**Hand-over after the visit: heated, humidified food holding cabinet**

The customer runs canteens and hotel kitchens. They cook ahead of service and need a full-height cabinet on castors that keeps plated-up pans hot, dry or moist, until they are served. They also want to prove dough in it. Heat and moisture need separate settings.

- **Volume:** 2,000 a year.
- **Load:** twelve levels, at least 100 mm apart, 12 kg on each. They use 457 x 660 mm bun pans and 325 x 530 mm steam pans.
- **Heat:** chamber air up to 85 °C in a 20 °C kitchen.
- **Water:** no mains water where it stands. One 10-litre filling by hand must last a 4-hour service. If the water runs low, its heating must stop and the cook must see why. Staff empty it through a 13 mm hose, without tipping the cabinet.
- **Power:** 230 V from a BS 1363 13 A socket, drawing at most 10 A.
- **Size:** at most 900 mm wide, 1,000 mm deep and 2,100 mm high with doors shut. That covers everything that sticks out and the castors turned any way, but not the cord.
- **Mass:** at most 160 kg empty, because two people push it up a ramp.
- **Doors:** opened with one hand, at most 50 N, and able to fold right back out of the aisle. Condensate from them must not wet the floor.
- **Cleaning:** everything that holds pans or guides air and steam in the chamber comes out by hand, without tools. Surfaces see salt, fat and detergent daily.
- **Safety:** EN 60335-2-49.

The maker is a sheet-metal shop for catering equipment. It works from stock gauges, in sheets no larger than 2,500 x 1,250 mm.

---

**What the cabinet has to carry and heat**

Twelve levels at 12 kg are 144 kg of pans and food. With 12 kg of water and the 160 kg allowed for the cabinet, about 316 kg rolls on the castors. Shared by three of them, that is about 105 kg each. If the cabinet rocks on two diagonal castors, each takes about 160 kg. A 150 kg rating would fall short of that, and the cabinet's mass is still an estimate, so I buy 125 mm castors rated at 180 kg, the front pair braked.

The chamber is 596 mm wide, about 695 mm deep and 1,464 mm high, which gives 4.6 m² of wall. Behind 25 mm of foam at 0.04 W/mK, a difference of 65 K loses 4.6 x 0.04 / 0.025 x 65 = 480 W. The floor, which has no foam, the thinner foam over the blower, joints and door edges add to that.

**Getting warm air past full pans**

A bare heater in the floor, with air rising by itself, is the simplest layout. But two steam pans side by side cover 530 x 650 mm of a 596 x 695 mm plan. Only 17% is left open, and the upper pans would depend on it. I use a blower and perforated ducts on both side walls, with a row of five 11 mm holes every 114 mm of height.

The blower could sit behind the chamber. Housing and motor need about 150 mm there. With the drain lever open, that takes at least 114 + 697 + 150 = 961 mm of the 1,000 allowed. Height has more to spare, so the blower goes on the roof. A 140 mm wheel draws air up through the roof's middle and throws it over two 600 W finned heaters and down the ducts. The motor stands outside the hot stream on 18 mm sleeves, in a louvred bay with its own cooling fan.

**Moisture without a water pipe**

An immersed element heats water directly, but it scales up and staff must clean round it. I clamp a flat 800 W element under the tank instead, with an aluminium plate between, so only a float, a probe and the end of the drain tube stand in the water.

The tank holds 313 x 360 x 108 mm, or 12 litres to the brim. The float's axis lies 29 mm above the tank's floor and leaves 3.3 litres below it. Of a 10-litre filling, 6.7 litres are usable. At full power 800 W evaporates 800 x 3,600 / 2.26 MJ = 1.3 kg an hour, so the filling lasts about 5 hours. When the float drops it cuts the water heating, and a lamp lights.

The drain tube lies in a notch in the tank's floor, so the bottom of each bore lies no higher than that floor. A quarter-turn valve and an elbow with a 10.2 mm bore lead down to the hose. A bracket stops the tube from moving down or sideways. Pushing a hose on presses it up, so a keeper welded under the base sits just above the tube.

**Saving mass for the ramp**

A tube frame with panels hung on it is easy to build. But 12 m of 25 x 25 x 1.5 mm tube weighs 13 kg. I let the welded liner, in 0.91 mm stainless 304, be the structure on a 1.9 mm folded base. The outer panels are also 0.91 mm. There are about 5 m² of them, and 1.2 mm sheet would add 12 kg.

**Racks that come out by hand**

Ledges pressed into the liner would be stiff, but could not go to the sink. Instead, channel uprights hang on headed rivets by keyholes, and wire hangers hook into the uprights. An upright lifts 10 mm and comes off, and so does a duct, the upper one first.

The hangers are 9 mm wire. With a bun pan pushed to one side, one hanger takes 64% of 118 N, or 75 N. Spread over its 610 mm span that gives 75 x 610 / 8 = 5,700 N·mm. On a section modulus of 72 mm³ that is 79 MPa, against a yield of about 205 MPa. A pan pulled half out is worse: one 115 mm arm then takes all 75 N, which gives 75 x 115 / 72 = 120 MPa. The program loads each level with 140 N, which brings the arm to about 143 MPa. Wire of 7.94 mm, with 49 mm³, would reach about 210 MPa there, just past yield.

**Doors, seal and drips**

One tall door would open the whole chamber for every pan. Two doors, 740 mm high, each open about half. They hang on 8 mm pins beside the door's edge, 30 mm in front of the jamb, so they turn through 180° and lift off.

A 45 N magnet in each latch pulls the door onto a steel strike, which sets a gap of 10 mm. The gasket then squeezes by 2 mm of its 12.3. Its own magnet strip clings to the inner door pan, which is therefore magnetic 430. The gasket's foot presses into a channel and pulls out for washing. Drips from the lower door fall into a trough and on into a small GN 1/6 pan.

**How 2,000 a year shapes the pieces**

- Most sheet is laser-cut and folded. Each blank fits the 2,500 x 1,250 mm sheet.
- Sides, back, control panel, jamb bars, hinge plates and blower housing go on the turret punch. It also draws collars for M4 threads, and forms the louvres in sides and back.
- Uprights and gasket channels are long pieces of constant section, so they are roll-formed.
- Hinge leaves and handles are zinc castings, with draft and cored backs. Knobs and pulls are moulded.
- Heaters, motor, wheel, fan, controllers, limits, castors, valve and the small pan are bought.

**Electrical safety**

Two air heaters, the water heater, motor and fan take 1,200 + 800 + 25 + 13 = 2,038 W, or 8.9 A. Each heater has its own high limit. Welds, gaskets and a shaft seal keep most damp air out of the electrical bay. It would still leak past the air heaters' glands, whose holes are 0.3 mm wider than their threads, so each gland seals on a copper washer, which stands the heat. The panels that cover wiring, the tank, and the blower and heater plates each have an earth stud.

**Order of assembly**

The liner is welded first. The roof's seams are closed from the chamber before the duct spigots go in and get in the way. The liner is then welded to the base, followed by trough and castors.

The tank is built as a unit, lifted in from below, screwed on from inside the chamber and covered by an outer pan. Blower and heaters drop onto the roof. Insulation, wiring, sides, back, controls and top follow. Ducts and racks go in through the door openings, then the doors are hung, and the small pan slides in last.

**Check against the brief**

- **Size: met.** It is 812 mm wide with castors turned out, 898 mm deep with the drain lever open, and 1,891 mm high over the cord bushing.
- **Mass: to be weighed.** I estimate about 158 kg, 2 kg under. I keep the 0.91 mm panels because people lean on them. The back is a single sheet, as a second one over it would make 158 + 8.5 = 167 kg, 7 kg over. Door gutters, the pan's catch and a stronger door stop are still to come and take up some of the last 2 kg, and the castors may weigh more than I reckon. I must add these up before release, and lighten other pieces if the sum passes 160 kg.
- **Levels: met.** There are twelve, 114 mm apart, with a wider gap between the two doors. Both pans fit; the steam pan has 7 mm a side between the uprights.
- **Load: met** in the hanger wire by the sums above, at 120 MPa with 12 kg and about 143 MPa with 140 N a level; hooks and uprights are to be load-tested.
- **85 °C: to be tested.** There is 1,200 W against a loss of about 480 W.
- **Water: volume met** at 12 litres. Four hours, the low-water cut-off and the drain's flow are to be tested. The lamp still needs a label that tells the cook why the heating stopped.
- **Current: met,** at 8.9 A.
- **Door pull: to be tested.** The magnet gives 45 N and the gasket pushes back about 10 N, but the gasket's magnet strip adds some.
- **Doors folding back: met,** at 180°. They need 663 mm free to the right of the base.
- **Dry floor: missed with a door open,** because it then drips beside the trough. With the doors shut it is to be tested, since drips from the upper door may run over the lower one, and the small pan must be emptied in time. Each door needs a gutter along its lower edge, its size and emptying still to be worked out.
- **Cleaning: missed in part.** Racks, ducts and tank cover lift out, but the headed rivets on the walls and the two 30 mm duct spigots welded to the roof must be wiped in place. Can you accept that?
- **Salt and detergent: to be tested.** The 430 of the inner door pans resists salt less well than 304.
- **Fat: missed by the door gaskets.** They are EPDM, which swells in fat, and must be made of a rubber that stands it, such as silicone.
- **Separate settings: met,** with one controller for the air and one for the water.
- **Proving dough: to be tested.** It takes moist air at about 35 °C, and controllers whose ranges reach down that far have yet to be specified.
- **EN 60335-2-49: to be tested.**
- **Volume: not shown yet.** The processes suit 2,000 a year, but the hours on each machine and in welding must be worked out; the whole is not costed.

Some weak spots must still be cured. Only friction holds the small pan, so it must be emptied before the cabinet is moved. Its rails need a catch, still to be worked out, as the base's skirt leaves only 3 mm to lift the pan over a lip. The 180° stop is not made for a door that is forced. It bears about 11 mm from the pin, so 100 N at the handle presses on it with 100 x 669 / 11 = 6,100 N. It must be strengthened, in a way still to be worked out, and tested with a hard push at the handle. In the door leaf the pin's centre lies 10.7 mm from the edge, 1.3 diameters where 1.5 is usual, because the hinge cover leaves no more room. That can stay: a 10 kg door with 500 N hung on its handle pulls on the upper pin with (98 x 350 + 500 x 669) / 511 = 722 N. On 2 x 6.6 x 4 = 53 mm² of zinc beyond the pin that is 14 MPa in shear, where zinc bears about 200.

The model that follows does not have the door gutters, the pan's catch, the stronger door stop, the fat-proof gaskets and the lamp's label yet. I cannot release the cabinet until all five are made.

design.py (build123d, millimetres) builds the pieces and their assembly, and ends with product, the parts list, where each made piece names the folder of its shop programs. Its other words: bodies: what moves as one, the first standing still; joins: how the copies of a body hold; joints: a tree, each at 0 in the pose drawn; after: joints that move first; lifts_off: kept on by its weight, or free to be pulled out; stops: copies that meet at the end of a range; cables: drawn only; order: each copy with the way it comes from, and how far; show: about six seconds of the product at work; comes_out: pulls right out; carries: the load of its use; yearly: how many are made in a year; spec: the ratings, loads, sizes and flows of such a product. Part 1 of 3:

FILE: design.py
"""Heated, humidified holding cabinet. The panels of the cabinet share its frame: y = 0 is its front, z = 0 the floor."""
from math import hypot, sqrt

from build123d import *


# Stock: 24, 20, 16, 14 and 12 gauge sheet, 3/16 in plate, 9 and 4 mm wire
FOIL, SKIN, PLATE, HEAVY, BAR, PAD, WIRE, THIN_WIRE = 0.61, 0.91, 1.52, 1.9, 2.66, 4.76, 9, 4
BLANKET, LID_BLANKET = 25, 12  # insulation
BEND = 2 * SKIN  # what a bend takes of each leg
PILOT, SMALL_PILOT, CLEAR, WIDE_CLEAR, M5_CLEAR, RIVET_HOLE, RIVET_CLEAR, GLAND_HOLE = 3.5, 2.4, 4.8, 5.2, 5.8, 3.3, 3.9, 10.3
COLLAR, TAPPED_COLLAR, CORNER_GAP = 1, 1.6, 0.1  # drawn M4 holes in 20 gauge and in thicker sheet; a corner that is welded

# Base and castors
BASE_W, BASE_D, BASE_FRONT, SKIRT, BASE_R = 714, 864, -80, 34, 4
CASTOR_H, WHEEL_D, WHEEL_W, TRAIL, CASTOR_PLATE = 155.5, 125, 32, 38, 4
CASTOR_X, CASTOR_YS, CASTOR_HOLES = 305, (60, 650), (60, 80)
DECK = CASTOR_H + PAD + HEAVY
UNDER = DECK - HEAVY
AXLE = WHEEL_D / 2 - CASTOR_H

# Outer case
W, D, H = 700, 735, 1870
TOP, REAR = H - SKIN, D - SKIN
JAMB, FLANGE, JAMB_X, EDGE_X = 32, 25, 334, 337
OVERHANG, COVER_SKIRT = 8, 15
LOUVRE_L, LOUVRE_W, LOUVRE_H, LOUVRE_PITCH, LOUVRE_Z, LOUVRE_ROWS, LOUVRE_GROUPS = 105, 10, 5, 19, 1747, 5, 222
PULL_W, PULL_H, PULL_FLANGE, PULL_CUT, PULL_DEPTH, PULL_Z, PULL_SPAN, BARB, BARB_L, BARB_PLAY = 64, 124, 2.4, (44, 96), 20, 1181, 570, 0.6, 30, 0.25

# Doors
DOOR_W, DOOR_H, DOOR_T, DOOR_GAP, STILE_W = W - 2 * JAMB, 740, 33, 10, 28
DOOR_ZS = UPPER, LOWER = 968, 204
FACE = -DOOR_GAP - DOOR_T
DOOR_PLAY = 0.5  # round the inner pan, which lies against the hinge edge
STILE_X = -(DOOR_W + STILE_W) / 2
RIVET_Y, RIVET_PITCH, RIVET_ZS = -20, 104, (10, 210, 370, 730)
PIVOT_X, PIVOT_Y, HINGE_ZS, HINGE_W, HINGE_H, HINGE_BAR = 337, -30, (10, 521), 24, 148, 13
LEAF_Z, LEAF_HALF, LEAF_OUT, COVER_R = 42, 11.4, 7.5, 3.4
BEAD_L, BEAD_H, BEAD_END, REBATE, JAW_PRELOAD = 6, 0.9, 4, (5.6, 0.8), 1.5  # the cover's catch; the preload, in degrees, is 0.45 at each bead
HINGE_SCREW_ZS, PIN_D, PIN_L, PIN_Z, PIN_SEAT_Z, WASHER_T = (84, 108, 132), 8, 70, 3.2, 13, 1.6
SEAT_PITCH, SEAT_OUT = 20, COVER_R - 0.2  # the pin's seats in the door leaf
KNUCKLE_H = LEAF_Z - WASHER_T + 0.2  # its draft takes off the 0.2 under the washer
CAST_WALL, CAST_FLOOR, CAST_SEAT, CAST_FILLET, CAST_CLEAR, DRAFT = 2.5, 3, 4, 0.6, 4.5, 1
LATCH_OFF, LATCH_PITCH, HANDLE_OUT, HANDLE_W, PLINTH_W, PLINTH_H = 23, 90, 40, 22, 27, 12
GRIP_FOOT, GRIP_TIP, GRIP_EDGE, GRIP_PLACE = (63, 86), (186, 210), 8 - HANDLE_OUT, (Pos(), Pos(0, 0, -LATCH_OFF))  # upper, lower
LATCH_ZS = (UPPER + DOOR_H / 2 - LATCH_OFF, LOWER + DOOR_H / 2 + LATCH_OFF)
MAGNET_D, MAGNET_H, STRIKE_T, HANDLE_THREAD, HANDLE_CORE, HANDLE_SCREW_LS = 12, 4.5, PAD, 10, 13, ((35, 20), (35, 35))
STRIKE_HOLE, STRIKE_SINK = 4.5, 9
SEAL_W, SEAL_H, SEAL_WALL, SEAL_FOOT, SEAL_FOLD, SEAL_INSET, SEAL_MAGNET = 16, 12.3, 0.5, 1.2, 5, 10, (9, 3)
RETAINER_W, RETAINER_LIP, RETAINER_END = 21.7, 3.5, 10
TROUGH_D, TROUGH_LIP, TROUGH_H = 19, 12, 34

# Chamber
LINER_X, LINER_Y, FLOOR, ROOF, LINER_TOP, LAP = 298, 696, 224, 1688, 1738, 20
MID_Y, LEVELS, LEVEL_PITCH = 350, 6, 114
UPRIGHT_L, UPRIGHT_W, UPRIGHT_D, UPRIGHT_Z, UPRIGHT_KEYS, FIRST_SLOT = 675, 36, 26, 25, (25, 655), 13
SLOT_W, SLOT_H, SLOT_SHIFT, SLOT_LIFT, POCKET_H = 10, 44, 12, 9, 24
HANGER_L, HANGER_R, HANGER_TIP, HANGER_REACH, HANGER_RAIL_L = 610, 10, 36, 115, 624
DUCT_W, DUCT_D, DUCT_L, DUCT_ZS, DUCT_KEYS, DUCT_LIP = 300, 24, 690, (985, 294.5), (60, 620), 26
DUCT_HOLE, DUCT_HOLE_PITCH, SPIGOT_H, SPIGOT_PLAY = 11, 60, 30, 0.5
SPACER_TAIL, SPACER_NECK, SPACER_HEAD, SPACER_PLAY, SPACER_SET, KEY_DROP, KEY_STRAIGHT, KEY_PLAY = 4, 6, 11, 0.3, (8, 1.2), 10, 5, 0.5

# Blower and heaters
HOUSING_W, HOUSING_D, HOUSING_H, HEATER_X, HEATER_LEGS, HEATER_Y, TUBE_D = 2 * (LINER_X - SKIN - CORNER_GAP), 300, 46, 200, 40, -95, 6.5
HOUSING_TOP = ROOF + SKIN + HOUSING_H
MOTOR_PLATE, MOTOR_WINDOW, HEATER_PLATE, HEATER_WINDOW, PLATE_SEAL, PLATE_SQUEEZE = (184, 184), (146, 146), (108, 264), (68, 240), 1.5, 0.3
MOTOR_PCD, STAND_OFF, BLOWER_D, BLOWER_EYE, BLADES, BLADE_H, BLOWER_Z = 104, 18, 140, 116, 24, 30, -13
SHAFT_D, SHAFT_L, SHAFT_FLAT, HUB_D, HUB_L, GRUB_Z = 8, 70, 3, 19, 11, 5.5
INLET_SLOT, OUTLET_SLOT, SLOT_WEB = 5.5, (7, 53), 3  # too narrow for a finger
GLAND_SEAL = 1  # washer under an air heater's gland
PROBE_Y, PROBE_D, PROBE_HOLE, PROBE_LIP = 122, 6, 10, 2
LIMIT_PITCH, SHELF_X, SHELF_Y, FAN_Z, FAN_PITCH, HARNESS_Y, HARNESS_Z, HARNESS_HOLE = 24, -250, 95, 1800, 71.5, 545, 186, 20

# Controls
PANEL_Z, PANEL_FOOT, LIP, PANEL_SCREW_X, PANEL_SCREW_ZS = 1800, 1740, 16, 307, (1772, 1843)
SWITCH_X, DIAL_X, KNOB_SPREAD, LAMP_X, SWITCH_CUT, DIAL_HOLE, LAMP_HOLE, FUSE_HOLE = -208, -30, 90, 122, (22.2, 30.2), 52, 12, 13
KNOB_XS = (DIAL_X - KNOB_SPREAD, DIAL_X + KNOB_SPREAD)
KNOB_SKIRT, KNOB_D, KNOB_H, KNOB_BOSS, KNOB_SCREW_Z, KNOB_TURN, INDEX = 42, 30, 24, 10, 19, 270, (5, 1)
CORD_X, CORD_Y, CORD_D, CORD_HOLE, CORD_RISE, CORD_TURN = -230, 145, 11, 22, 12, 278
CORD_FLATS, FUSE_FLATS, LUG, LUG_D = 20, 12, Pos(12.5, 0), 3  # they keep bushing, fuse holder and controllers from turning

# Tank and drain
TANK_W, TANK_L, TANK_Y, TANK_Z, TANK_FLANGE, TANK_SEAL, TANK_SQUEEZE = 316, 360, 310, 112, 24, 3.2, 1.2
TANK_TOP = FLOOR - SKIN - TANK_SEAL + TANK_SQUEEZE
GASKET_OUTSIDE, GASKET_INSIDE, GASKET_HOLE = (TANK_W + 2 * TANK_FLANGE, TANK_L + 2 * TANK_FLANGE + 4), (TANK_W - 4, TANK_L - 4), 7.4
WELL = (280, 324)  # opening in the chamber floor
COVER_LIP, COVER_HOLE, COVER_SLOT = 8, 75, (60, 8)
TRAY_W, TRAY_YS, TRAY_Z = 376, (84, 570), 82  # lowered to the floor, it slides out under the heater
DRAIN_X, DRAIN_Z, VALVE_Y, VALVE_L = -134, TANK_Z + 9, -19, 55  # no bore of the drain lies higher than the tank's floor
NOTCH_W, NOTCH_L = 16, 10  # in the tank's floor, for the drain tube
PIPE_D, PIPE_WALL, PIPE_THREAD, PIPE_PITCH, PIPE_GAUGE, PIPE_TAPER, PIPE_IN = 21.3, 2.8, 20.955, 1.814, 8.2, 1 / 16, 11  # 1/2 in pipe, R1/2 to ISO 7-1
PIPE_TIP = PIPE_THREAD - PIPE_GAUGE * PIPE_TAPER
PIPE_THREAD_L = (PIPE_D - PIPE_TIP) / PIPE_TAPER
PIPE_BORE = PIPE_D - 2 * PIPE_WALL
PIPE_Y = VALVE_Y + VALVE_L / 2 - PIPE_IN
PIPE_L = TANK_Y - TANK_L / 2 + NOTCH_L - PIPE_Y
BRACKET_Y, BRACKET_W, BRACKET_SLOT, BRACKET_LIFT = 32, 80, PIPE_D + 0.7, 13
KEEPER_Y, KEEPER_W, KEEPER_FOOT = 14, 30, 14  # between valve and bracket
CLAMP_Z = TANK_Z - BAR - TUBE_D
LOOP_Y, STOP_W, STOP_H, STOP_PLAY = 105, 80, 6, 0.75  # the water heater's rear loops, and the clamp's lip behind them
PAN_X, PAN_Y, PAN_Z, PAN_W, PAN_L, PAN_DEEP, PAN_RIM = 69, -4, 125, 162, 176, 65, 5  # GN 1/6, EN 631; turned round, it does not enter the rails
RAIL_Y, RAIL_L, RAIL_HOLES = 4, 150, (-52, -20, 20, 52)

X, Y, Z = Vector(1, 0, 0), Vector(0, 1, 0), Vector(0, 0, 1)
UP, DOWN = (Align.CENTER, Align.CENTER, Align.MIN), (Align.CENTER, Align.CENTER, Align.MAX)
CUT, BOTH = Mode.SUBTRACT, (-1, 1)


def at(x, y, z, out=Z, along=None):
    """A place whose z axis points out of the face that it lies on."""
    return Plane((x, y, z), along or (Y if out.X else X), out).location


def behind(screws, stack):
    return [p * at(0, 0, -stack, -Z) for p in screws]


# Places of fasteners and fittings
CASTORS = [Pos(s * CASTOR_X, y, CASTOR_H) for y in CASTOR_YS for s in BOTH]
PAD_HOLES = GridLocations(*CASTOR_HOLES, 2, 2).locations
CASTOR_STUDS = [c * g * at(0, 0, PAD, -Z) for c in CASTORS for g in PAD_HOLES]
TOP_SCREWS = [at(x, y, H) for x, y in [(s * EDGE_X, D / 2 + k * 300) for s in BOTH for k in (-1, 0, 1)] + [(-120, D - 13), (120, D - 13), (0, 14)]]
FOOT_SCREWS = [at(s * EDGE_X, y, UNDER, -Z) for s in BOTH for y in (200, 520)]
BACK_SCREWS = [at(s * EDGE_X, D, z, Y) for s in BOTH for z in (240, 725, 1210, 1695, FAN_Z)]
PANEL_SCREWS = [at(s * PANEL_SCREW_X, SKIN, z, -Y) for s in BOTH for z in PANEL_SCREW_ZS]
PULLS = [at(s * W / 2, (D + k * PULL_SPAN) / 2, PULL_Z, s * X) for s in BOTH for k in BOTH]
SIDE_LOUVRES = {s: [at(s * W / 2, D / 2 + g * LOUVRE_GROUPS, LOUVRE_Z + k * LOUVRE_PITCH, s * X, s * Y) for g in (-1, 0, 1) for k in range(LOUVRE_ROWS)] for s in BOTH}
BACK_LOUVRES = [at(g * LOUVRE_GROUPS, D, LOUVRE_Z + (k + 0.5) * LOUVRE_PITCH, Y, -X) for g in BOTH for k in range(LOUVRE_ROWS)]
FLANGE_COLLARS = behind(TOP_SCREWS[:6] + BACK_SCREWS, BEND) + behind(FOOT_SCREWS, HEAVY + SKIN)
SIDE_COLLARS = {s: [p for p in FLANGE_COLLARS if s * p.position.X > 0] for s in BOTH}
BACK_COLLARS, PANEL_COLLARS = behind(TOP_SCREWS[6:8], BEND), behind(TOP_SCREWS[8:], BEND)
HINGES = [Pos(PIVOT_X, PIVOT_Y, z + k) for z in DOOR_ZS for k in HINGE_ZS]
FRAME_HOLES = [at(JAMB_X - PIVOT_X, -PIVOT_Y - CAST_FLOOR, z, -Y) for z in HINGE_SCREW_ZS]
LEAF_HOLES = [at(DOOR_W / 2 - PIVOT_X + CAST_FLOOR, 0, z, X) for z in HINGE_SCREW_ZS]
HINGE_PLATE_COLLARS = [Pos(0, z - HINGE_SCREW_ZS[1], BAR) for z in HINGE_SCREW_ZS]
FRAME_SCREWS = [h * p for h in HINGES for p in FRAME_HOLES]
PLUG_SCREWS = [at(JAMB_X, 0, z + s * LATCH_PITCH / 2, -Y) for z in LATCH_ZS for s in BOTH]
STRIKE_SCREWS = [Pos(-2 * JAMB_X, -STRIKE_T) * p for p in PLUG_SCREWS]
JAMB_SCREWS = [Pos(-2 * JAMB_X, CAST_FLOOR) * p for p in FRAME_SCREWS[1::3]]
JAMB_HOLES = FRAME_SCREWS + PLUG_SCREWS + STRIKE_SCREWS + JAMB_SCREWS
JAMB_COLLARS = {s: [at(p.position.X, BEND + BAR, p.position.Z, Y) for p in JAMB_HOLES + PANEL_SCREWS if s * p.position.X > 0] for s in BOTH}
DOOR_SCREWS = [Pos(PIVOT_X, PIVOT_Y, k) * p for k in HINGE_ZS for p in LEAF_HOLES]
DOOR_RIVETS = [at(k * RIVET_PITCH, RIVET_Y, z, n) for z, n in ((DOOR_H, Z), (0, -Z)) for k in range(-2, 3)]
EDGE_RIVETS = [at(DOOR_W / 2, RIVET_Y, z, X) for z in RIVET_ZS]
LATCHES = [Pos(STILE_X, FACE, z) for z in LATCH_ZS]
LATCH_HOLES = [at(0, SKIN + PLATE, s * LATCH_PITCH / 2, Y) for s in BOTH]
HANDLE_BOSSES = [[p * Pos(0, 0, HANDLE_THREAD - 1.5 - length) for p, length in zip(LATCH_HOLES, lengths)] for lengths in HANDLE_SCREW_LS]
CROWN = -FACE - STRIKE_T - MAGNET_H  # the magnet's seat, behind the stile's face
SEAL_X, SEAL_Z = DOOR_W / 2 - SEAL_INSET, DOOR_H / 2 - SEAL_INSET
SEAL_RAILS = [at(0, SKIN, z + DOOR_H / 2 + s * SEAL_Z, -Y, s * X) for z in DOOR_ZS for s in BOTH]
SEAL_JAMBS = [at(s * SEAL_X, SKIN, z + DOOR_H / 2, -Y, -s * Z) for z in DOOR_ZS for s in BOTH]

WALLS = [Pos(s * LINER_X, MID_Y) * Rot(0, 0, 90 + 90 * s) for s in BOTH]  # +x points into the chamber
UPRIGHTS = [w * Pos(0, s * HANGER_L / 2, z + UPRIGHT_Z) for w in WALLS for z in DOOR_ZS for s in BOTH]
DUCTS = [w * Pos(0, 0, z) for z in DUCT_ZS for w in WALLS]
UPRIGHT_STUDS = [at(0, 0, z, X) for z in UPRIGHT_KEYS]
DUCT_STUDS = [at(0, s * (DUCT_W + DUCT_LIP + 2) / 2, z, X) for s in BOTH for z in DUCT_KEYS]
SPACERS = [u * p for u in UPRIGHTS for p in UPRIGHT_STUDS]
DUCT_SPACERS = sorted([d * p for d in DUCTS for p in DUCT_STUDS], key=lambda p: p.position.X > 0)
HOOK_X = HANGER_R - WIRE / 2 - PLATE  # the centre of the hook's bend, in front of the upright
HANGER_SEAT = sqrt((HANGER_R + WIRE / 2) ** 2 - HOOK_X ** 2) - HANGER_R  # the wire's centre above its pocket
HANGER_RAIL = Pos(THIN_WIRE / 2, 0, HANGER_R + 0.02 - sqrt((HANGER_R + (WIRE + THIN_WIRE) / 2) ** 2 - (HOOK_X - THIN_WIRE / 2) ** 2))
HANGERS = [w * Pos(UPRIGHT_D, 0, z + UPRIGHT_Z + FIRST_SLOT + HANGER_SEAT + k * LEVEL_PITCH) for w in WALLS for z in DOOR_ZS for k in range(LEVELS)]

BLOWER = Pos(0, MID_Y, HOUSING_TOP)
ROTOR = BLOWER * Pos(0, 0, BLOWER_Z)
MOTOR_SEAT = BLOWER * Pos(0, 0, PLATE_SEAL - PLATE_SQUEEZE)
MOTOR_FOOT = MOTOR_SEAT * Pos(0, 0, BAR + STAND_OFF)
HEATER_XS = [Pos(s * HEATER_X, 0) for s in BOTH]
HEATERS = [MOTOR_SEAT * p for p in HEATER_XS]
MOTOR_PLATE_HOLES = [g * Pos(0, 0, BAR) for g in GridLocations(81, 81, 3, 3) if g.position.length]
MOTOR_HOLES = PolarLocations(MOTOR_PCD / 2, 4, 45).locations
HEATER_PLATE_HOLES = [g * Pos(0, 0, PLATE) for g in GridLocations(90, 80, 2, 4)]
HEATER_SCREWS = [x * p for x in HEATER_XS for p in HEATER_PLATE_HOLES]
HOUSING_COLLARS = behind(MOTOR_PLATE_HOLES, BAR + HEAVY) + behind(HEATER_SCREWS, PLATE + HEAVY)
HEATER_GLANDS = [at(s * HEATER_LEGS / 2, HEATER_Y, PLATE) for s in BOTH]
LIMIT_HOLES = [at(s * LIMIT_PITCH / 2, 0, 0.6) for s in BOTH]
TANK = Pos(0, TANK_Y)
LIMITS = [h * Pos(0, 0, PLATE) for h in HEATERS] + [at(0, TANK_Y + 40, CLAMP_Z - PLATE, -Z, Y)]
PROBE_HOLES = [Pos(0, s * PROBE_Y) for s in BOTH]
ROOF_PROBES = [BLOWER * p for p in PROBE_HOLES]  # thermometer bulb and air probe, in the air that returns from the chamber
SHELF = Pos(SHELF_X, SHELF_Y, LINER_TOP + PLATE)
STRIP_HOLES = [at(0, s * 20, 2.5) for s in BOTH]
EARTHS = [
    SHELF * Pos(25, 42), SHELF * Pos(25, -42) * Rot(0, 0, 180), at(-260, BEND, PANEL_Z, Y), at(SKIN - W / 2, 256, FAN_Z, X), at(-150, 400, TOP, -Z),
    at(130, REAR, 1835, -Y), at(W / 2 - SKIN, 256, FAN_Z, -X), at(-60, TANK_Y + TANK_L / 2 + PLATE, TANK_Z + 20, Y), at(-110, 540, TRAY_Z + SKIN),
    HEATERS[0] * at(0, -50, PLATE, Z, Y), MOTOR_SEAT * at(0, 60, BAR, Z, Y), HEATERS[1] * at(0, -50, PLATE, Z, -Y),
]
FUSE = at(-125, D, 1835, Y)
GROMMETS = [at(0, LINER_Y, HARNESS_Z, -Y), at(0, HARNESS_Y, UNDER, -Z)]
FAN = at(0, REAR, FAN_Z, -Y)
FAN_SCREWS = [FAN * g * at(0, 0, -SKIN, -Z) for g in GridLocations(FAN_PITCH, FAN_PITCH, 2, 2)]
SWITCH, DIAL, LAMP, *KNOBS = [at(x, SKIN, PANEL_Z, -Y) for x in (SWITCH_X, DIAL_X, LAMP_X, *KNOB_XS)]
KNOB_SCREW = at(0, -1.5, KNOB_SCREW_Z, -Y)  # the flat of a 6 mm shaft
INDEXES = [k * Rot(0, 0, 90) * Pos(KNOB_SKIRT / 2 + 4, 0) for k in KNOBS]

END_HOLES = GridLocations(86, TANK_L + 28, 4, 2).locations
GASKET_HOLES = GridLocations(TANK_W + 26, 84, 2, 5).locations + END_HOLES
TANK_SCREWS = [TANK * p * Pos(0, 0, FLOOR) for p in GASKET_HOLES]
TANK_FITTINGS = [at(TANK_W / 2, TANK_Y + y, TANK_Z + z, X) for y, z in ((-130, 31), (110, 17))]  # float switch, water probe
TANK_STUDS = [TANK * g * at(0, 0, TANK_Z, -Z) for g in GridLocations(52, 80, 2, 3)]  # each between two legs of the heater
TRAY_SCREWS = [at(s * (TRAY_W / 2 + 12), y, UNDER - SKIN, -Z) for s in BOTH for y in (170, 470)]
RAILS = [Pos(PAN_X + s * (PAN_W / 2 + 1), RAIL_Y, UNDER) * Rot(0, 0, 90 - 90 * s) for s in BOTH]
RAIL_SCREWS = [at(PAN_X + s * (PAN_W / 2 + 15), RAIL_Y + y, UNDER - PLATE, -Z) for s in BOTH for y in RAIL_HOLES[2:]]
BRACKET_SCREWS = [at(DRAIN_X + s * (BRACKET_W / 2 - 10), BRACKET_Y + 10, UNDER - HEAVY, -Z) for s in BOTH]
VALVE = at(DRAIN_X, VALVE_Y, DRAIN_Z, -Z, -Y)
ELBOW = at(DRAIN_X, VALVE_Y - VALVE_L / 2 - 15 + PIPE_IN, DRAIN_Z, -Y) * Rot(0, 0, -120)
WHEEL = at(0, -TRAIL, AXLE, X)
PLUG = Pos(-440, 620)

# Sheet-metal features

def strip(axis, points, span, t=SKIN, r=None):
    """A bent strip that runs along an axis. The points follow one face, with the metal on their left."""
    p = [Vector(q) for q in points]
    left = [Z.cross(b - a).normalized() for a, b in zip(p, p[1:])]
    middle = [q + (m + n) * (t / 2 / (1 + m.dot(n))) for q, m, n in zip(p, left[:1] + left, left + left[-1:])]
    plane = Plane.YZ if axis is X else Plane.XZ if axis is Y else Plane.XY
    with BuildPart() as bent:
        with BuildSketch(plane.offset(span[0] * plane.z_dir.dot(axis))):
            with BuildLine():
                FilletPolyline(middle, radius=(r or t) + t / 2)
            trace(line_width=t)
        extrude(amount=span[1] - span[0], dir=axis)
    return bent.part


def channel(w, depth, foot=0):
    return [(-w / 2, foot + depth), (-w / 2, foot), (w / 2, foot), (w / 2, foot + depth)]


def hat(w, low, high, brim):
    return [(-w / 2 - brim, high), (-w / 2, high), (-w / 2, low), (w / 2, low), (w / 2, high), (w / 2 + brim, high)]


def centred(length):
    return -length / 2, length / 2

def tray(w, length, depth, t=SKIN, r=None):
    """A sheet with four flanges folded up, its corners as the brake leaves them."""
    corners = 2 * (t + (r or t))
    with BuildPart() as pan:
        add(strip(Y, channel(w, depth), centred(length - corners), t, r))
        add(strip(X, channel(length, depth), centred(w - corners), t, r))
    return pan.part


def pierce(places, d, reach=10):
    with Locations(*places):
        Cylinder(d / 2, 2 * reach, mode=CUT)


def window(places, w, length, reach=3):
    with Locations(*places):
        Box(w, length, 2 * reach, mode=CUT)


def flatted(place, d, flats):
    """A double-D hole."""
    with BuildSketch(Plane(place)) as hole:
        Circle(d / 2)
        Rectangle(flats, 2 * d, mode=Mode.INTERSECT)
    extrude(hole.sketch, amount=3, both=True, mode=CUT)


def tight_tray(sides, ends, w, length, t=SKIN):
    """A pan from its two sections. Its walls meet at the corners, to be welded, above a square relief."""
    with BuildPart() as pan:
        for axis, section, span in ((X, sides, w), (Y, ends, length)):
            with BuildPart():
                add(strip(axis, section, centred(span - 2 * (t + CORNER_GAP)), t))
                window([at(*(axis * s * span / 2), Z, axis) for s in BOTH], 4 * t, w + length, 2 * t)
    return pan.part


def keyholes(studs):
    pierce([p * Pos(0, -KEY_PLAY) for p in studs], SPACER_NECK + 2 * KEY_PLAY, 3)
    window([p * Pos(0, -(KEY_DROP + KEY_PLAY) / 2) for p in studs], SPACER_NECK + 2 * KEY_PLAY, KEY_DROP - KEY_PLAY)
    pierce([p * Pos(0, -KEY_DROP) for p in studs], SPACER_HEAD + 3 * KEY_PLAY, 3)


def louvred(panel, places):
    with BuildPart() as hood:
        with BuildSketch(Plane.YZ):
            Polygon((-LOUVRE_W / 2, 0), (LOUVRE_W / 2, 0), (-LOUVRE_W / 2, LOUVRE_H), align=None)
        extrude(amount=LOUVRE_L / 2, both=True)
        with BuildSketch(Plane.XZ):
            Trapezoid(LOUVRE_L, LOUVRE_H, 45, align=(Align.CENTER, Align.MIN))
        extrude(amount=LOUVRE_W, both=True, mode=Mode.INTERSECT)
    with BuildPart() as vented:
        add(panel)
        with Locations(*places):
            add(hood.part)
            add(Pos(0, 0, -SKIN) * hood.part, mode=CUT)
    return vented.part


def collared(panel, places, t=SKIN, height=COLLAR):
    """Drawn holes, tapped M4, lengthen the thread that a sheet gives."""
    with BuildPart() as drawn:
        add(panel)
        with Locations(*places):
            Cylinder((4 + t) / 2, height, align=UP)
        pierce(places, 4, t + 1)
    return drawn.part


def slab(w, length, t, holes=(), d=0):
    with BuildPart() as plate:
        Box(w, length, t, align=UP)
        if holes:
            pierce(holes, d, t + 5)
    return plate.part


def gasket(outside, inside, t, holes, d):
    with BuildPart() as frame:
        add(slab(*outside, t, holes, d))
        window([Pos()], *inside, 2 * t)
    return frame.part


def turned(*points):
    with BuildPart() as round_part:
        with BuildSketch(Plane.XZ):
            Polygon(*points, align=None)
        revolve(axis=Axis.Z)
    return round_part.part


def hexagon(af, z, height):
    with BuildSketch(Plane.XY.offset(z)) as outline:
        RegularPolygon(af / 2, 6, major_radius=False)
    extrude(outline.sketch, amount=height)


# Base

def make_base():
    with BuildPart() as base:
        add(at(0, BASE_FRONT + BASE_D / 2, DECK, -Z) * tray(BASE_W, BASE_D, SKIRT, HEAVY, BASE_R))  # the corners are welded shut and ground round
        window([TANK * Pos(0, 0, DECK)], TANK_W + 2 * TANK_FLANGE + 6, TANK_L + 2 * TANK_FLANGE + 10)
        pierce(GROMMETS[1:], HARNESS_HOLE)
        pierce([Pos(PAN_X, -TROUGH_D / 2, DECK)], 10)  # drip hole
        pierce(FOOT_SCREWS, CLEAR)
        pierce(TRAY_SCREWS + RAIL_SCREWS + BRACKET_SCREWS, PILOT)
    return base.part


def make_castor_pad():
    return slab(CASTOR_HOLES[0] + 29, CASTOR_HOLES[1] + 29, PAD, PAD_HOLES, 14.5)


def make_pan_rail():
    ledge = PAN_Z - PAN_RIM - UNDER
    with BuildPart() as rail:
        add(strip(Y, [(26, 0), (0, 0), (0, ledge), (-11, ledge)], centred(RAIL_L), PLATE))
        pierce([Pos(14, y) for y in RAIL_HOLES], CLEAR)
    return rail.part


def make_drip_trough():
    length, width = DOOR_W - 2, TROUGH_D + SKIN
    middle = Pos(0, SKIN - width / 2, DECK)
    with BuildPart() as trough:
        add(middle * tight_tray(channel(width, TROUGH_LIP)[:3] + [(width / 2, TROUGH_H)], channel(length, TROUGH_LIP), length, width))
        pierce([middle * Pos(PAN_X, 0)], 6, 3)
    return trough.part


# Liner

def make_liner_side(hand):
    with BuildPart() as side:
        add(strip(Z, [(hand * LINER_X, LINER_Y + LAP), (hand * LINER_X, SKIN), (hand * (W / 2 - 5), SKIN)][::hand], (DECK, LINER_TOP)))
        pierce(SPACERS + DUCT_SPACERS, SPACER_TAIL + 0.1)
        pierce(JAMB_HOLES, WIDE_CLEAR)
    return side.part


def make_liner_back():
    with BuildPart() as back:
        add(strip(Z, channel(2 * LINER_X, LAP, LINER_Y), (DECK, LINER_TOP)))
        pierce(GROMMETS[:1], HARNESS_HOLE)
    return back.part


def full_front(low, high):
    """Past its bend a front flange runs out to the walls, so that its seams close for welding."""
    with Locations((0, (SKIN + BEND) / 2, low)):
        Box(2 * LINER_X, SKIN, high - low, align=UP)


def make_liner_floor():
    with BuildPart() as floor:
        add(strip(X, [(LINER_Y, FLOOR - LAP), (LINER_Y, FLOOR), (SKIN, FLOOR), (SKIN, DECK)], (BEND - LINER_X, LINER_X - BEND)))
        add(strip(Y, channel(2 * LINER_X, -LAP, FLOOR)[::-1], (SKIN + BEND, LINER_Y - BEND)))
        full_front(DECK, FLOOR - BEND)
        window([TANK * Pos(0, 0, FLOOR)], *WELL)
        pierce(TANK_SCREWS, CLEAR)
    return floor.part


def make_liner_roof():
    with BuildPart() as roof:
        add(strip(X, [(SKIN, LINER_TOP), (SKIN, ROOF), (LINER_Y, ROOF), (LINER_Y, ROOF + LAP)], (BEND - LINER_X, LINER_X - BEND)))
        add(strip(Y, channel(2 * LINER_X, LAP, ROOF), (SKIN + BEND, LINER_Y - BEND)))
        full_front(ROOF + BEND, LINER_TOP)
        for g in GridLocations(INLET_SLOT + SLOT_WEB, 1, 13, 1):  # the inlet fills the wheel's eye
            length = int(sqrt((BLOWER_EYE / 2) ** 2 - (abs(g.position.X) + INLET_SLOT / 2) ** 2) - SLOT_WEB / 2)
            window([g * Pos(0, MID_Y + s * (length + SLOT_WEB) / 2, ROOF) for s in BOTH], INLET_SLOT, length)
        window([w * Pos(DUCT_D / 2, 0, ROOF) * g for w in WALLS for g in GridLocations(*(size + SLOT_WEB for size in OUTLET_SLOT), 2, 5)], *OUTLET_SLOT)
    return roof.part


def make_mid_rail():
    with BuildPart() as rail:
        add(at(0, SKIN, (LOWER + DOOR_H + UPPER) / 2, Y) * tray(2 * LINER_X, UPPER - LOWER - DOOR_H + 2 * LAP, LAP))
    return rail.part


def jamb_blank(hand):
    with BuildPart() as bar:
        for inner, low in ((LINER_X + 3, DECK + 8), (LINER_X - 6, LINER_TOP + 8)):  # wider above the liner, for the control panel
            with Locations((hand * (inner + JAMB_X + 10) / 2, BEND + BAR / 2, H - 10)):
                Box(JAMB_X + 10 - inner, BAR, H - 10 - low, align=DOWN)
    return bar.part


def make_jamb_bar(hand):
    return collared(jamb_blank(hand), JAMB_COLLARS[hand], BAR, TAPPED_COLLAR)


def spacer_body(t):
    gap = t + SPACER_PLAY
    return [(SPACER_TAIL / 2, 0), (SPACER_NECK / 2, 0), (SPACER_NECK / 2, gap), (SPACER_HEAD / 2, gap), (SPACER_HEAD / 2, gap + 1.5), (SPACER_HEAD / 2 - 0.5, gap + 2), (0, gap + 2)]


def make_spacer(t):
    """A shoulder rivet on which a sheet of thickness t hangs, its tail spread behind the liner."""
    d, height = SPACER_SET
    return turned((0, -SKIN - height), (d / 2, -SKIN - height), (d / 2, -SKIN), (SPACER_TAIL / 2, -SKIN), *spacer_body(t))


def make_upright():
    front, rear = -UPRIGHT_W / 2 + 6, UPRIGHT_W / 2 + 6
    pockets = [at(UPRIGHT_D, 0, FIRST_SLOT + k * LEVEL_PITCH / 2, X) for k in range(2 * LEVELS - 1)]
    with BuildPart() as upright:
        add(strip(Z, [(0, rear), (0, front), (UPRIGHT_D, front), (UPRIGHT_D, rear)], (0, UPRIGHT_L), PLATE))
        keyholes(UPRIGHT_STUDS)
        window([p * Pos(0, POCKET_H / 2) for p in pockets], SLOT_W, POCKET_H)
        window([p * Pos(SLOT_SHIFT / 2, (POCKET_H + SLOT_LIFT - 1) / 2) for p in pockets], SLOT_SHIFT, POCKET_H - SLOT_LIFT + 1)
        window([p * Pos(SLOT_SHIFT, SLOT_LIFT - 1 + SLOT_H / 2) for p in pockets], SLOT_W, SLOT_H)
    return upright.part


def hanger_path():
    end = [(-PLATE - WIRE / 2, HANGER_TIP), (-PLATE - WIRE / 2, 0), (HANGER_REACH, 0)]
    return [Vector(x, -HANGER_L / 2, z) for x, z in end] + [Vector(x, HANGER_L / 2, z) for x, z in end[::-1]]


def make_hanger():
    """The ledge is level from upright to upright: it takes a 457 x 660 bun pan, or 325 x 530 steam pans across."""
    with BuildPart() as hanger:
        with BuildLine() as path:
            FilletPolyline(hanger_path(), radius=HANGER_R)
        with BuildSketch(Plane(hanger_path()[0])):
            Circle(WIRE / 2)
        sweep(path=path.wire())
    return hanger.part


def make_hanger_rail():
    """It bears on the uprights' fronts while the hooks pull on their backs, which keeps the ledge level."""
    with BuildPart() as rail:
        Cylinder(THIN_WIRE / 2, HANGER_RAIL_L, rotation=(90, 0, 0))
    return rail.part


def make_duct(closed):
    half = DUCT_W / 2
    with BuildPart() as duct:
        add(strip(Z, [(FOIL, -half - DUCT_LIP), (FOIL, -half), (DUCT_D, -half), (DUCT_D, half), (FOIL, half), (FOIL, half + DUCT_LIP)], (BEND * closed, DUCT_L), FOIL))
        if closed:  # holes in the foot blow over the floor and the tank's cover
            add(strip(Y, [(0.3, 0), (DUCT_D, 0), (DUCT_D, LAP)], centred(DUCT_W - 2 * BEND), FOIL))
            pierce([g * Pos(DUCT_D / 2 - 1, 0) for g in GridLocations(1, DUCT_HOLE_PITCH / 2, 1, 9)], DUCT_HOLE, 3)
        keyholes(DUCT_STUDS)
        pierce([at(DUCT_D, DUCT_HOLE_PITCH * i, 60 + LEVEL_PITCH * k, X) for i in range(-2, 3) for k in range(LEVELS)], DUCT_HOLE, 3)
    return duct.part


def make_duct_spigot():
    """It leads the air from the roof's outlet into the upper duct, which slides on it when it is unhooked."""
    half, depth = DUCT_W / 2 - FOIL - SPIGOT_PLAY, DUCT_D - FOIL - SPIGOT_PLAY
    return strip(Z, [(SPIGOT_PLAY, -half), (depth, -half), (depth, half), (SPIGOT_PLAY, half)], (-SPIGOT_H, 0))


# Blower

def housing_blank():
    """In 14 gauge the lid carries the motor well above its 43 Hz. The end walls lap the roof's flanges."""
    with BuildPart() as housing:
        add(tight_tray(hat(HOUSING_D, 0, HEAVY - HOUSING_H, LAP)[::-1], channel(HOUSING_W, 1 - HOUSING_H)[::-1], HOUSING_W, HOUSING_D, HEAVY))
        window([Pos()], *MOTOR_WINDOW)
        window(HEATER_XS, *HEATER_WINDOW)
        pierce(PROBE_HOLES, PROBE_HOLE)
    return housing.part


def make_blower_housing():
    return collared(housing_blank(), HOUSING_COLLARS, HEAVY, TAPPED_COLLAR)


def make_motor_plate():
    with BuildPart() as plate:
        add(slab(*MOTOR_PLATE, BAR, MOTOR_PLATE_HOLES + MOTOR_HOLES, CLEAR))
        pierce([Pos()], SHAFT_D + 1.5)
    return plate.part


def make_heater_plate():
    with BuildPart() as plate:
        add(slab(*HEATER_PLATE, PLATE, HEATER_PLATE_HOLES, CLEAR))
        pierce(HEATER_GLANDS, GLAND_HOLE)
        pierce(LIMIT_HOLES, SMALL_PILOT)
    return plate.part


def make_motor_gasket():
    return gasket(MOTOR_PLATE, MOTOR_WINDOW, PLATE_SEAL, MOTOR_PLATE_HOLES, CLEAR)


def make_heater_gasket():
    return gasket(HEATER_PLATE, HEATER_WINDOW, PLATE_SEAL, HEATER_PLATE_HOLES, CLEAR)


def make_terminal_shelf():
    with BuildPart() as shelf:
        wall = -LINER_X - SHELF_X
        add(strip(Y, [(45, 0), (wall, 0), (wall, -24)], centred(110), PLATE))
        pierce(STRIP_HOLES, SMALL_PILOT)
    return shelf.part


# Outer case

def side_blank(hand):
    x, jamb, flange, corner = hand * W / 2, hand * (W / 2 - JAMB), hand * (W / 2 - FLANGE), BEND + 0.3
    with BuildPart() as side:
        add(strip(Z, [(jamb, 0), (x, 0), (x, REAR), (flange, REAR)][::hand], (DECK + corner, TOP - corner)))
        add(strip(Y, [(flange, DECK), (x, DECK), (x, TOP), (flange, TOP)][::hand], (corner, REAR - corner)))
        window(PULLS, *PULL_CUT)
        pierce(JAMB_HOLES, WIDE_CLEAR)
    return side.part


def make_side(hand):
    return louvred(collared(side_blank(hand), SIDE_COLLARS[hand]), SIDE_LOUVRES[hand])


def back_blank():
    with BuildPart() as back:
        with Locations((0, D - SKIN / 2, DECK)):
            Box(W - 4, SKIN, TOP - BEND - DECK, align=UP)
        add(strip(X, [(D, TOP - LAP), (D, TOP), (D - FLANGE, TOP)], centred(W - 2 * FLANGE - 4)))
        pierce(BACK_SCREWS + FAN_SCREWS, CLEAR)
        flatted(FUSE, FUSE_HOLE, FUSE_FLATS)
        window([FAN * g for g in GridLocations(8, 1, 8, 1)], 5, 60)
    return back.part


def make_back():
    return louvred(collared(back_blank(), BACK_COLLARS), BACK_LOUVRES)


def make_top_cover():
    with BuildPart() as cover:
        add(strip(X, [(D, H), (-OVERHANG, H), (-OVERHANG, H - COVER_SKIRT)], centred(W)))
        pierce(TOP_SCREWS, CLEAR)
        flatted(Pos(CORD_X, CORD_Y, H), CORD_HOLE, CORD_FLATS)
    return cover.part


def panel_blank():
    with BuildPart() as panel:
        add(strip(X, [(FLANGE + 1, TOP), (SKIN, TOP), (SKIN, PANEL_FOOT), (SKIN - LIP, PANEL_FOOT - LIP)], centred(DOOR_W - 1)))
        window([SWITCH], *SWITCH_CUT)
        for places, d in ((PANEL_SCREWS, CLEAR), ([DIAL], DIAL_HOLE), ([LAMP], LAMP_HOLE), (KNOBS, GLAND_HOLE), ([k * LUG for k in KNOBS], LUG_D + 0.3)):
            pierce(places, d, 3)
    return panel.part


def make_control_panel():
    with BuildPart() as panel:
        add(collared(panel_blank(), PANEL_COLLARS))
        window(INDEXES, *INDEX, 0.2)  # index lines
    return panel.part


def make_pull():
    w, h, catch = PULL_CUT[0] - 0.3, PULL_CUT[1] - 0.3, -SKIN - BARB_PLAY
    with BuildPart() as pull:
        with BuildSketch():
            RectangleRounded(PULL_W, PULL_H, 1.5)
        extrude(amount=PULL_FLANGE, taper=2)
        with BuildSketch():
            RectangleRounded(w, h, 5)
        extrude(amount=-PULL_DEPTH, taper=DRAFT)
        fillet(pull.edges().group_by(Axis.Z)[0], 4)
        with BuildSketch(Plane.XY.offset(PULL_FLANGE)):
            RectangleRounded(w - 4, h - 4, 3)
        extrude(amount=2.2 - PULL_DEPTH - PULL_FLANGE, taper=DRAFT, mode=CUT)
        fillet(pull.faces().filter_by(Axis.Z).sort_by(Axis.Z)[1].edges(), 2)
        fillet(pull.faces().sort_by(Axis.Z)[-1].inner_wires()[0].edges(), 2)
        with BuildSketch(Plane.XZ):  # barbs behind the sheet
            Polygon((w / 2 - 1, catch), (w / 2 - 1, -8), (PULL_CUT[0] / 2 + BARB, catch - 0.5), (PULL_CUT[0] / 2 + BARB, catch), align=None)
            mirror(about=Plane.YZ)
        extrude(amount=BARB_L / 2, both=True)
    return pull.part

def knob_moulding():
    with BuildPart() as knob:
        add(turned((0, 0), (KNOB_SKIRT / 2, 0), (KNOB_SKIRT / 2 - 0.05, 2), (KNOB_D / 2, 6), (KNOB_D / 2 - 2, KNOB_H - 1), (KNOB_D / 2 - 3, KNOB_H), (0, KNOB_H)))
        with PolarLocations(KNOB_D / 2 + 1.2, 16):  # flutes
            with Locations(Pos(0, 0, 6) * Rot(0, -6, 0)):
                Cylinder(2, KNOB_H, align=UP, mode=CUT)
        with PolarLocations(KNOB_SKIRT / 2 - 2.4, 11, 90, KNOB_TURN * 1.1):  # settings 0 to 10
            with Locations(Pos(0, 0, 3.5) * Rot(0, 35, 0)):
                Box(4, 0.8, 0.8, mode=CUT)
        add(turned((0, 0), (KNOB_SKIRT / 2 - 2.5, 0), (KNOB_D / 2 - 2.6, 4.6), (KNOB_D / 2 - 4.6, KNOB_H - 2.2), (4.6, KNOB_H - 2.2), (4.4, KNOB_BOSS), (0, KNOB_BOSS)), mode=CUT)
        fillet(knob.faces().filter_by(Axis.Z).sort_by(Axis.Z)[-2].edges(), 0.6)
        with BuildSketch(Plane.XY.offset(KNOB_H - 2)):  # boss for the set screw
            with Locations((0, -7.5)):
                Rectangle(6.2, 9)
        extrude(amount=KNOB_SCREW_Z - KNOB_H - 1, taper=DRAFT)
        with BuildSketch(Plane.XY.offset(KNOB_BOSS)):  # for a 6 mm shaft, 4.5 across its flat
            Circle(3.2)
            with Locations((0, -4.7)):
                Rectangle(6, 6, mode=CUT)
        extrude(amount=KNOB_H - 2.2 - KNOB_BOSS, taper=0.52, mode=CUT)
        with Locations(KNOB_SCREW):
            Cone(1.05, 1.2, KNOB_D / 2, align=UP, mode=CUT)
    return knob.part


def make_knob():
    with BuildPart() as knob:
        add(knob_moulding())
        with Locations(KNOB_SCREW):
            Cylinder(1.5, KNOB_D / 2, align=UP, mode=CUT)
    return knob.part


# Doors

def make_door_skin():
    with BuildPart() as skin:
        add(at(0, FACE, DOOR_H / 2, Y) * tray(DOOR_W, DOOR_H, DOOR_T))
        pierce(DOOR_RIVETS + EDGE_RIVETS, RIVET_CLEAR)
        pierce(DOOR_SCREWS, WIDE_CLEAR)
    return skin.part


def make_door_liner():
    with BuildPart() as liner:
        add(at(DOOR_PLAY, -DOOR_GAP, DOOR_H / 2, -Y) * tray(DOOR_W - BEND - 2 * DOOR_PLAY, DOOR_H - BEND - 2 * DOOR_PLAY, DOOR_T - 3))
        pierce(DOOR_RIVETS + EDGE_RIVETS, RIVET_HOLE)
        pierce(DOOR_SCREWS, WIDE_CLEAR)
    return liner.part


def hinge_plate_blank():
    return slab(18, 76, BAR, [Pos(0, 12)], 4)  # the hole locates it for welding


def make_hinge_plate():
    return collared(hinge_plate_blank(), HINGE_PLATE_COLLARS, BAR, TAPPED_COLLAR)


def make_door_stile():
    with BuildPart() as stile:
        add(at(0, 0, LATCH_OFF, Y) * tray(STILE_W, DOOR_H, DOOR_T))
        pierce(LATCH_HOLES, CLEAR)
    return stile.part


def make_magnet_bracket():
    with BuildPart() as bracket:
        add(strip(X, [(y, z) for z, y in hat(36, CROWN, SKIN + PLATE, 38)], centred(22), PLATE))
        pierce(LATCH_HOLES + [at(0, CROWN, 0, Y)], CLEAR, 4)
    return bracket.part


def make_strike():
    with BuildPart() as strike:
        Box(22, LATCH_PITCH + 24, STRIKE_T, align=DOWN)
        with GridLocations(1, LATCH_PITCH, 1, 2):
            CounterSinkHole(STRIKE_HOLE / 2, STRIKE_SINK / 2, counter_sink_angle=90)
    return strike.part


def grip_front(double, wall=0):
    tip = GRIP_TIP[double]
    nose = [(wall - HANDLE_OUT, tip - wall - 2), (wall + GRIP_EDGE, tip - wall)] if double else [(wall - HANDLE_OUT, 20 - wall / 4), (wall - PLINTH_H + 2, 80 - wall / 4), (0, 81 - wall)]
    return [(wall + GRIP_EDGE, wall - tip), (wall - HANDLE_OUT, 2 + wall - tip)] + nose


def grip_profile(double):
    """The upper handle has one grip, the lower one a grip each way."""
    foot, tip = GRIP_FOOT[double], GRIP_TIP[double]
    with BuildSketch(Plane.YZ) as profile:
        with BuildLine():
            Polyline(grip_front(double))
            for s in BOTH[:1 + double]:
                Line((GRIP_EDGE, s * tip), (GRIP_EDGE + 4, s * (foot + 36)))
                RadiusArc((GRIP_EDGE + 4, s * (foot + 36)), (0, s * foot), -s * 38)
            Line((0, -foot), (0, foot) if double else grip_front(double)[-1])
        make_face()
    return profile.sketch


def handle_body(double, profile, wall=0):
    half, length = HANDLE_W / 2 - wall, 2 * GRIP_FOOT[double] - 6 if double else 158
    with BuildPart() as grip:
        extrude(profile, amount=HANDLE_W, both=True)
        with BuildSketch():
            Polygon((-half, 0), (2 - half, -HANDLE_OUT), (half - 2, -HANDLE_OUT), (half, 0), align=None)
        extrude(amount=GRIP_TIP[double], both=True, mode=Mode.INTERSECT)
        fronts = grip.faces().filter_by(lambda face: face.normal_at().Y < -0.02 and abs(face.normal_at().X) < 0.5)
        fillet(fronts.edges().filter_by(Axis.X, reverse=True), CAST_FILLET if wall else 2)
    with BuildPart() as plinth:
        with BuildSketch(Plane.XZ.shift_origin((0, 0, 0 if double else 19))):
            RectangleRounded(PLINTH_W - 2 * wall, length - 2 * wall, 4 - wall)
        extrude(amount=PLINTH_H - wall, taper=2)
        fillet(plinth.edges().group_by(Axis.Y)[0], CAST_FILLET if wall else 1.5)
    return GRIP_PLACE[double] * (grip.part + plinth.part)


def handle_casting(double):
    inner = grip_front(double, CAST_WALL)
    with BuildSketch(Plane.YZ) as core:
        Polygon((1, inner[0][1] - 1), *inner, (1, inner[-1][1] + 1), align=None)
    with BuildPart() as hollow:
        add(handle_body(double, core.sketch, CAST_WALL))
        with BuildSketch(*map(Plane, HANDLE_BOSSES[double])):
            Rectangle(7.6, 7.6)
        extrude(amount=-20, taper=-1.2, mode=CUT)
        with BuildSketch(Plane.YZ):  # ribs either side of each screw bear on the stile
            with Locations(*[(0, s * LATCH_PITCH / 2 + k * 4.2) for s in BOTH for k in BOTH]):
                Polygon((0, -0.7), (0, 0.7), (-HANDLE_OUT, 1.2), (-HANDLE_OUT, -1.2), align=None)
        extrude(amount=HANDLE_W, both=True, mode=CUT)
    with BuildPart() as handle:
        add(handle_body(double, grip_profile(double)))
        add(hollow.part, mode=CUT)
        with Locations(*HANDLE_BOSSES[double]):
            Cone(1.4, 1.6, HANDLE_CORE, align=DOWN, mode=CUT)
    return handle.part


def make_handle(double):
    with BuildPart() as handle:
        add(handle_casting(double))
        pierce(HANDLE_BOSSES[double], 4, HANDLE_THREAD)
        pierce(HANDLE_BOSSES[double], 3.3, HANDLE_CORE)
    return handle.part


def cored(plane, w, low, high, depth):
    """A drafted pocket behind a face of a hinge leaf."""
    with BuildPart() as pocket:
        with BuildSketch(plane):
            with Locations((0, (low + high) / 2)):
                RectangleRounded(w, high - low, 2)
        extrude(amount=depth, taper=1.2 * DRAFT)
        fillet(pocket.faces().sort_by(Axis(plane.origin, plane.z_dir * depth))[-1].edges(), CAST_FILLET)
    return pocket.part


def frame_leaf_casting():
    seat = Plane.XZ.offset(PIVOT_Y)
    with BuildPart() as leaf:
        for height, depth in ((HINGE_H, HINGE_BAR), (KNUCKLE_H, -FACE)):
            with BuildSketch(seat):
                with Locations((0, height / 2)):
                    RectangleRounded(HINGE_W, height, 2)
            extrude(amount=depth, taper=0.6)
        with BuildSketch(seat):  # the stop for the open door
            with Locations(((HINGE_W - CAST_WALL) / 2, (HINGE_H + KNUCKLE_H) / 2 - 2)):
                Rectangle(CAST_WALL, HINGE_H - KNUCKLE_H)
        extrude(amount=-PIVOT_Y - LEAF_HALF - FOIL, taper=0.6)
        add(cored(seat.offset(HINGE_BAR), HINGE_W - 2 * CAST_WALL - 0.4, KNUCKLE_H + 0.5, HINGE_H - CAST_WALL, CAST_FLOOR - HINGE_BAR), mode=CUT)  # well for the screws
        for low, high in ((CAST_WALL, PIN_SEAT_Z), (PIN_SEAT_Z + CAST_SEAT, KNUCKLE_H - CAST_SEAT)):  # between the pin's two seats
            add(cored(seat, HINGE_W - 2 * CAST_WALL, low, high, -FACE - CAST_WALL), mode=CUT)
    return leaf.part


def make_frame_leaf():
    with BuildPart() as leaf:
        add(frame_leaf_casting())
        pierce([Pos(0, 0, KNUCKLE_H)], PIN_D, KNUCKLE_H - PIN_SEAT_Z + 2)  # the pin stands on the knuckle's floor
        pierce(FRAME_HOLES, CAST_CLEAR, 4)
    return leaf.part


def door_leaf_casting():
    rim, height, depth = Plane.YZ.offset(LEAF_OUT), HINGE_H - LEAF_Z, LEAF_OUT + PIVOT_X - DOOR_W / 2
    with BuildPart() as leaf:
        with BuildSketch(rim):
            with Locations((0, LEAF_Z + height / 2)):
                RectangleRounded(2 * LEAF_HALF, height, 1)
        extrude(amount=-depth, taper=0.6)
        with BuildSketch(rim.offset(-depth)):  # a rebate with closed ends for each bead of the cover
            with Locations(*[(s * LEAF_HALF, LEAF_Z + height / 2) for s in BOTH]):
                Rectangle(2 * REBATE[1], height - 2 * BEAD_END + 0.6)
        extrude(amount=REBATE[0], taper=DRAFT, mode=CUT)
        for low, high in ((CAST_SEAT, SEAT_PITCH), (SEAT_PITCH + CAST_SEAT, height - CAST_WALL)):  # between the pin's two seats and round the screws
            add(cored(rim, 2 * (LEAF_HALF - CAST_WALL), LEAF_Z + low, LEAF_Z + high, CAST_FLOOR - depth), mode=CUT)
        with BuildSketch(rim):  # both seats run on under the cover, to thicken the wall that the pin pulls on
            with Locations(*[(0, LEAF_Z + z + CAST_SEAT / 2) for z in (0, SEAT_PITCH)]):
                Rectangle(2 * (LEAF_HALF - COVER_R), CAST_SEAT)
        extrude(amount=SEAT_OUT, taper=1.2 * DRAFT)
    return leaf.part


def make_door_leaf():
    with BuildPart() as leaf:
        add(door_leaf_casting())
        pierce([Pos(0, 0, LEAF_Z)], PIN_D + 0.2, 32)
        pierce(LEAF_HOLES, CAST_CLEAR, 4)
    return leaf.part


def make_hinge_cover():
    """Its jaws are formed closer than the leaf is wide, and their beads stop short of the ends."""
    tip, outer, half = DOOR_W / 2 - PIVOT_X + 0.5, LEAF_OUT + COVER_R + FOIL, LEAF_HALF + FOIL
    jaw = [(outer, half), (tip + BEAD_L, half), (tip + BEAD_L / 2, half - BEAD_H), (tip, half)]
    with BuildPart() as cover:
        add(strip(Z, [(x, -y) for x, y in jaw[::-1]] + jaw, (LEAF_Z, HINGE_H), FOIL, COVER_R))
        window([Pos(tip, 0, z) for z in (LEAF_Z, HINGE_H)], 2 * (BEAD_L + 1.5), 2 * HINGE_W, BEAD_END)
    return cover.part


def seal_section():
    """A foot, a bellows that under 10 N at the latch squeezes by a sixth, and a head round the magnet strip."""
    w, h = (size + 0.2 for size in SEAL_MAGNET)
    edge, root, head, neck = SEAL_W / 2, SEAL_W / 2 - SEAL_FOLD, w / 2 + 1, SEAL_H - h - 3 * SEAL_WALL
    fold = [(root, SEAL_FOOT), (edge, (SEAL_FOOT + neck) / 2), (root, neck)]
    inset = SEAL_WALL * hypot(SEAL_FOLD, (neck - SEAL_FOOT) / 2) / ((neck - SEAL_FOOT) / 2)
    with BuildSketch() as section:
        for half, mode in (([(edge, 0), (edge, SEAL_FOOT), *fold, (head, neck), (head, SEAL_H)], Mode.ADD), ([(x - inset, y) for x, y in fold], CUT)):
            Polygon(*half, *[(-x, y) for x, y in half[::-1]], align=None, mode=mode)
        with Locations((0, SEAL_H - SEAL_WALL - h / 2)):
            Rectangle(w, h, mode=CUT)
    return section.face()


def make_door_seal(length):
    with BuildPart() as seal:
        extrude(Plane.YZ * seal_section(), amount=length, both=True)
        with BuildSketch():
            Trapezoid(length + 2 * SEAL_W, 2 * SEAL_W, 45, rotation=180)
        extrude(amount=SEAL_H, mode=Mode.INTERSECT)
    return seal.part


def make_retainer(length):
    """A dovetail channel: the gasket's foot is pressed in under its lips, and pulls out for washing."""
    half = RETAINER_W / 2
    return strip(X, [(RETAINER_LIP - half, RETAINER_LIP), (-half, 0), (half, 0), (half - RETAINER_LIP, RETAINER_LIP)], centred(length - 2 * RETAINER_END), FOIL)


# Tank

def make_tank_shell():
    with BuildPart() as shell:
        add(TANK * strip(Y, hat(TANK_W, TANK_Z, TANK_TOP - PLATE, TANK_FLANGE), centred(TANK_L), PLATE))
        pierce(TANK_SCREWS, PILOT)
        pierce(TANK_FITTINGS, GLAND_HOLE)
        window([Pos(DRAIN_X, TANK_Y - TANK_L / 2, TANK_Z)], NOTCH_W, 2 * NOTCH_L)
    return shell.part


def make_tank_end(drain):
    face = -TANK_L / 2
    with BuildPart() as end:
        add(strip(X, [(face, TANK_Z - (6 if drain else 1)), (face, TANK_TOP), (face - TANK_FLANGE - 2, TANK_TOP)], centred(TANK_W + 2 * TANK_FLANGE), PLATE))
        with Locations(*[(s * (TANK_W / 2 + 1 + TANK_FLANGE / 2), face, TANK_TOP - 12) for s in BOTH]):  # only the flange runs on, under the gasket's corners
            Box(TANK_FLANGE, 10, TANK_TOP, align=DOWN, mode=CUT)
        pierce([p * Pos(0, 0, TANK_TOP) for p in END_HOLES], PILOT)
        if drain:
            pierce([at(DRAIN_X, face, DRAIN_Z, Y)], PIPE_D + 0.2)
    return end.part


def make_tank_gasket():
    return gasket(GASKET_OUTSIDE, GASKET_INSIDE, TANK_SEAL, GASKET_HOLES, GASKET_HOLE)
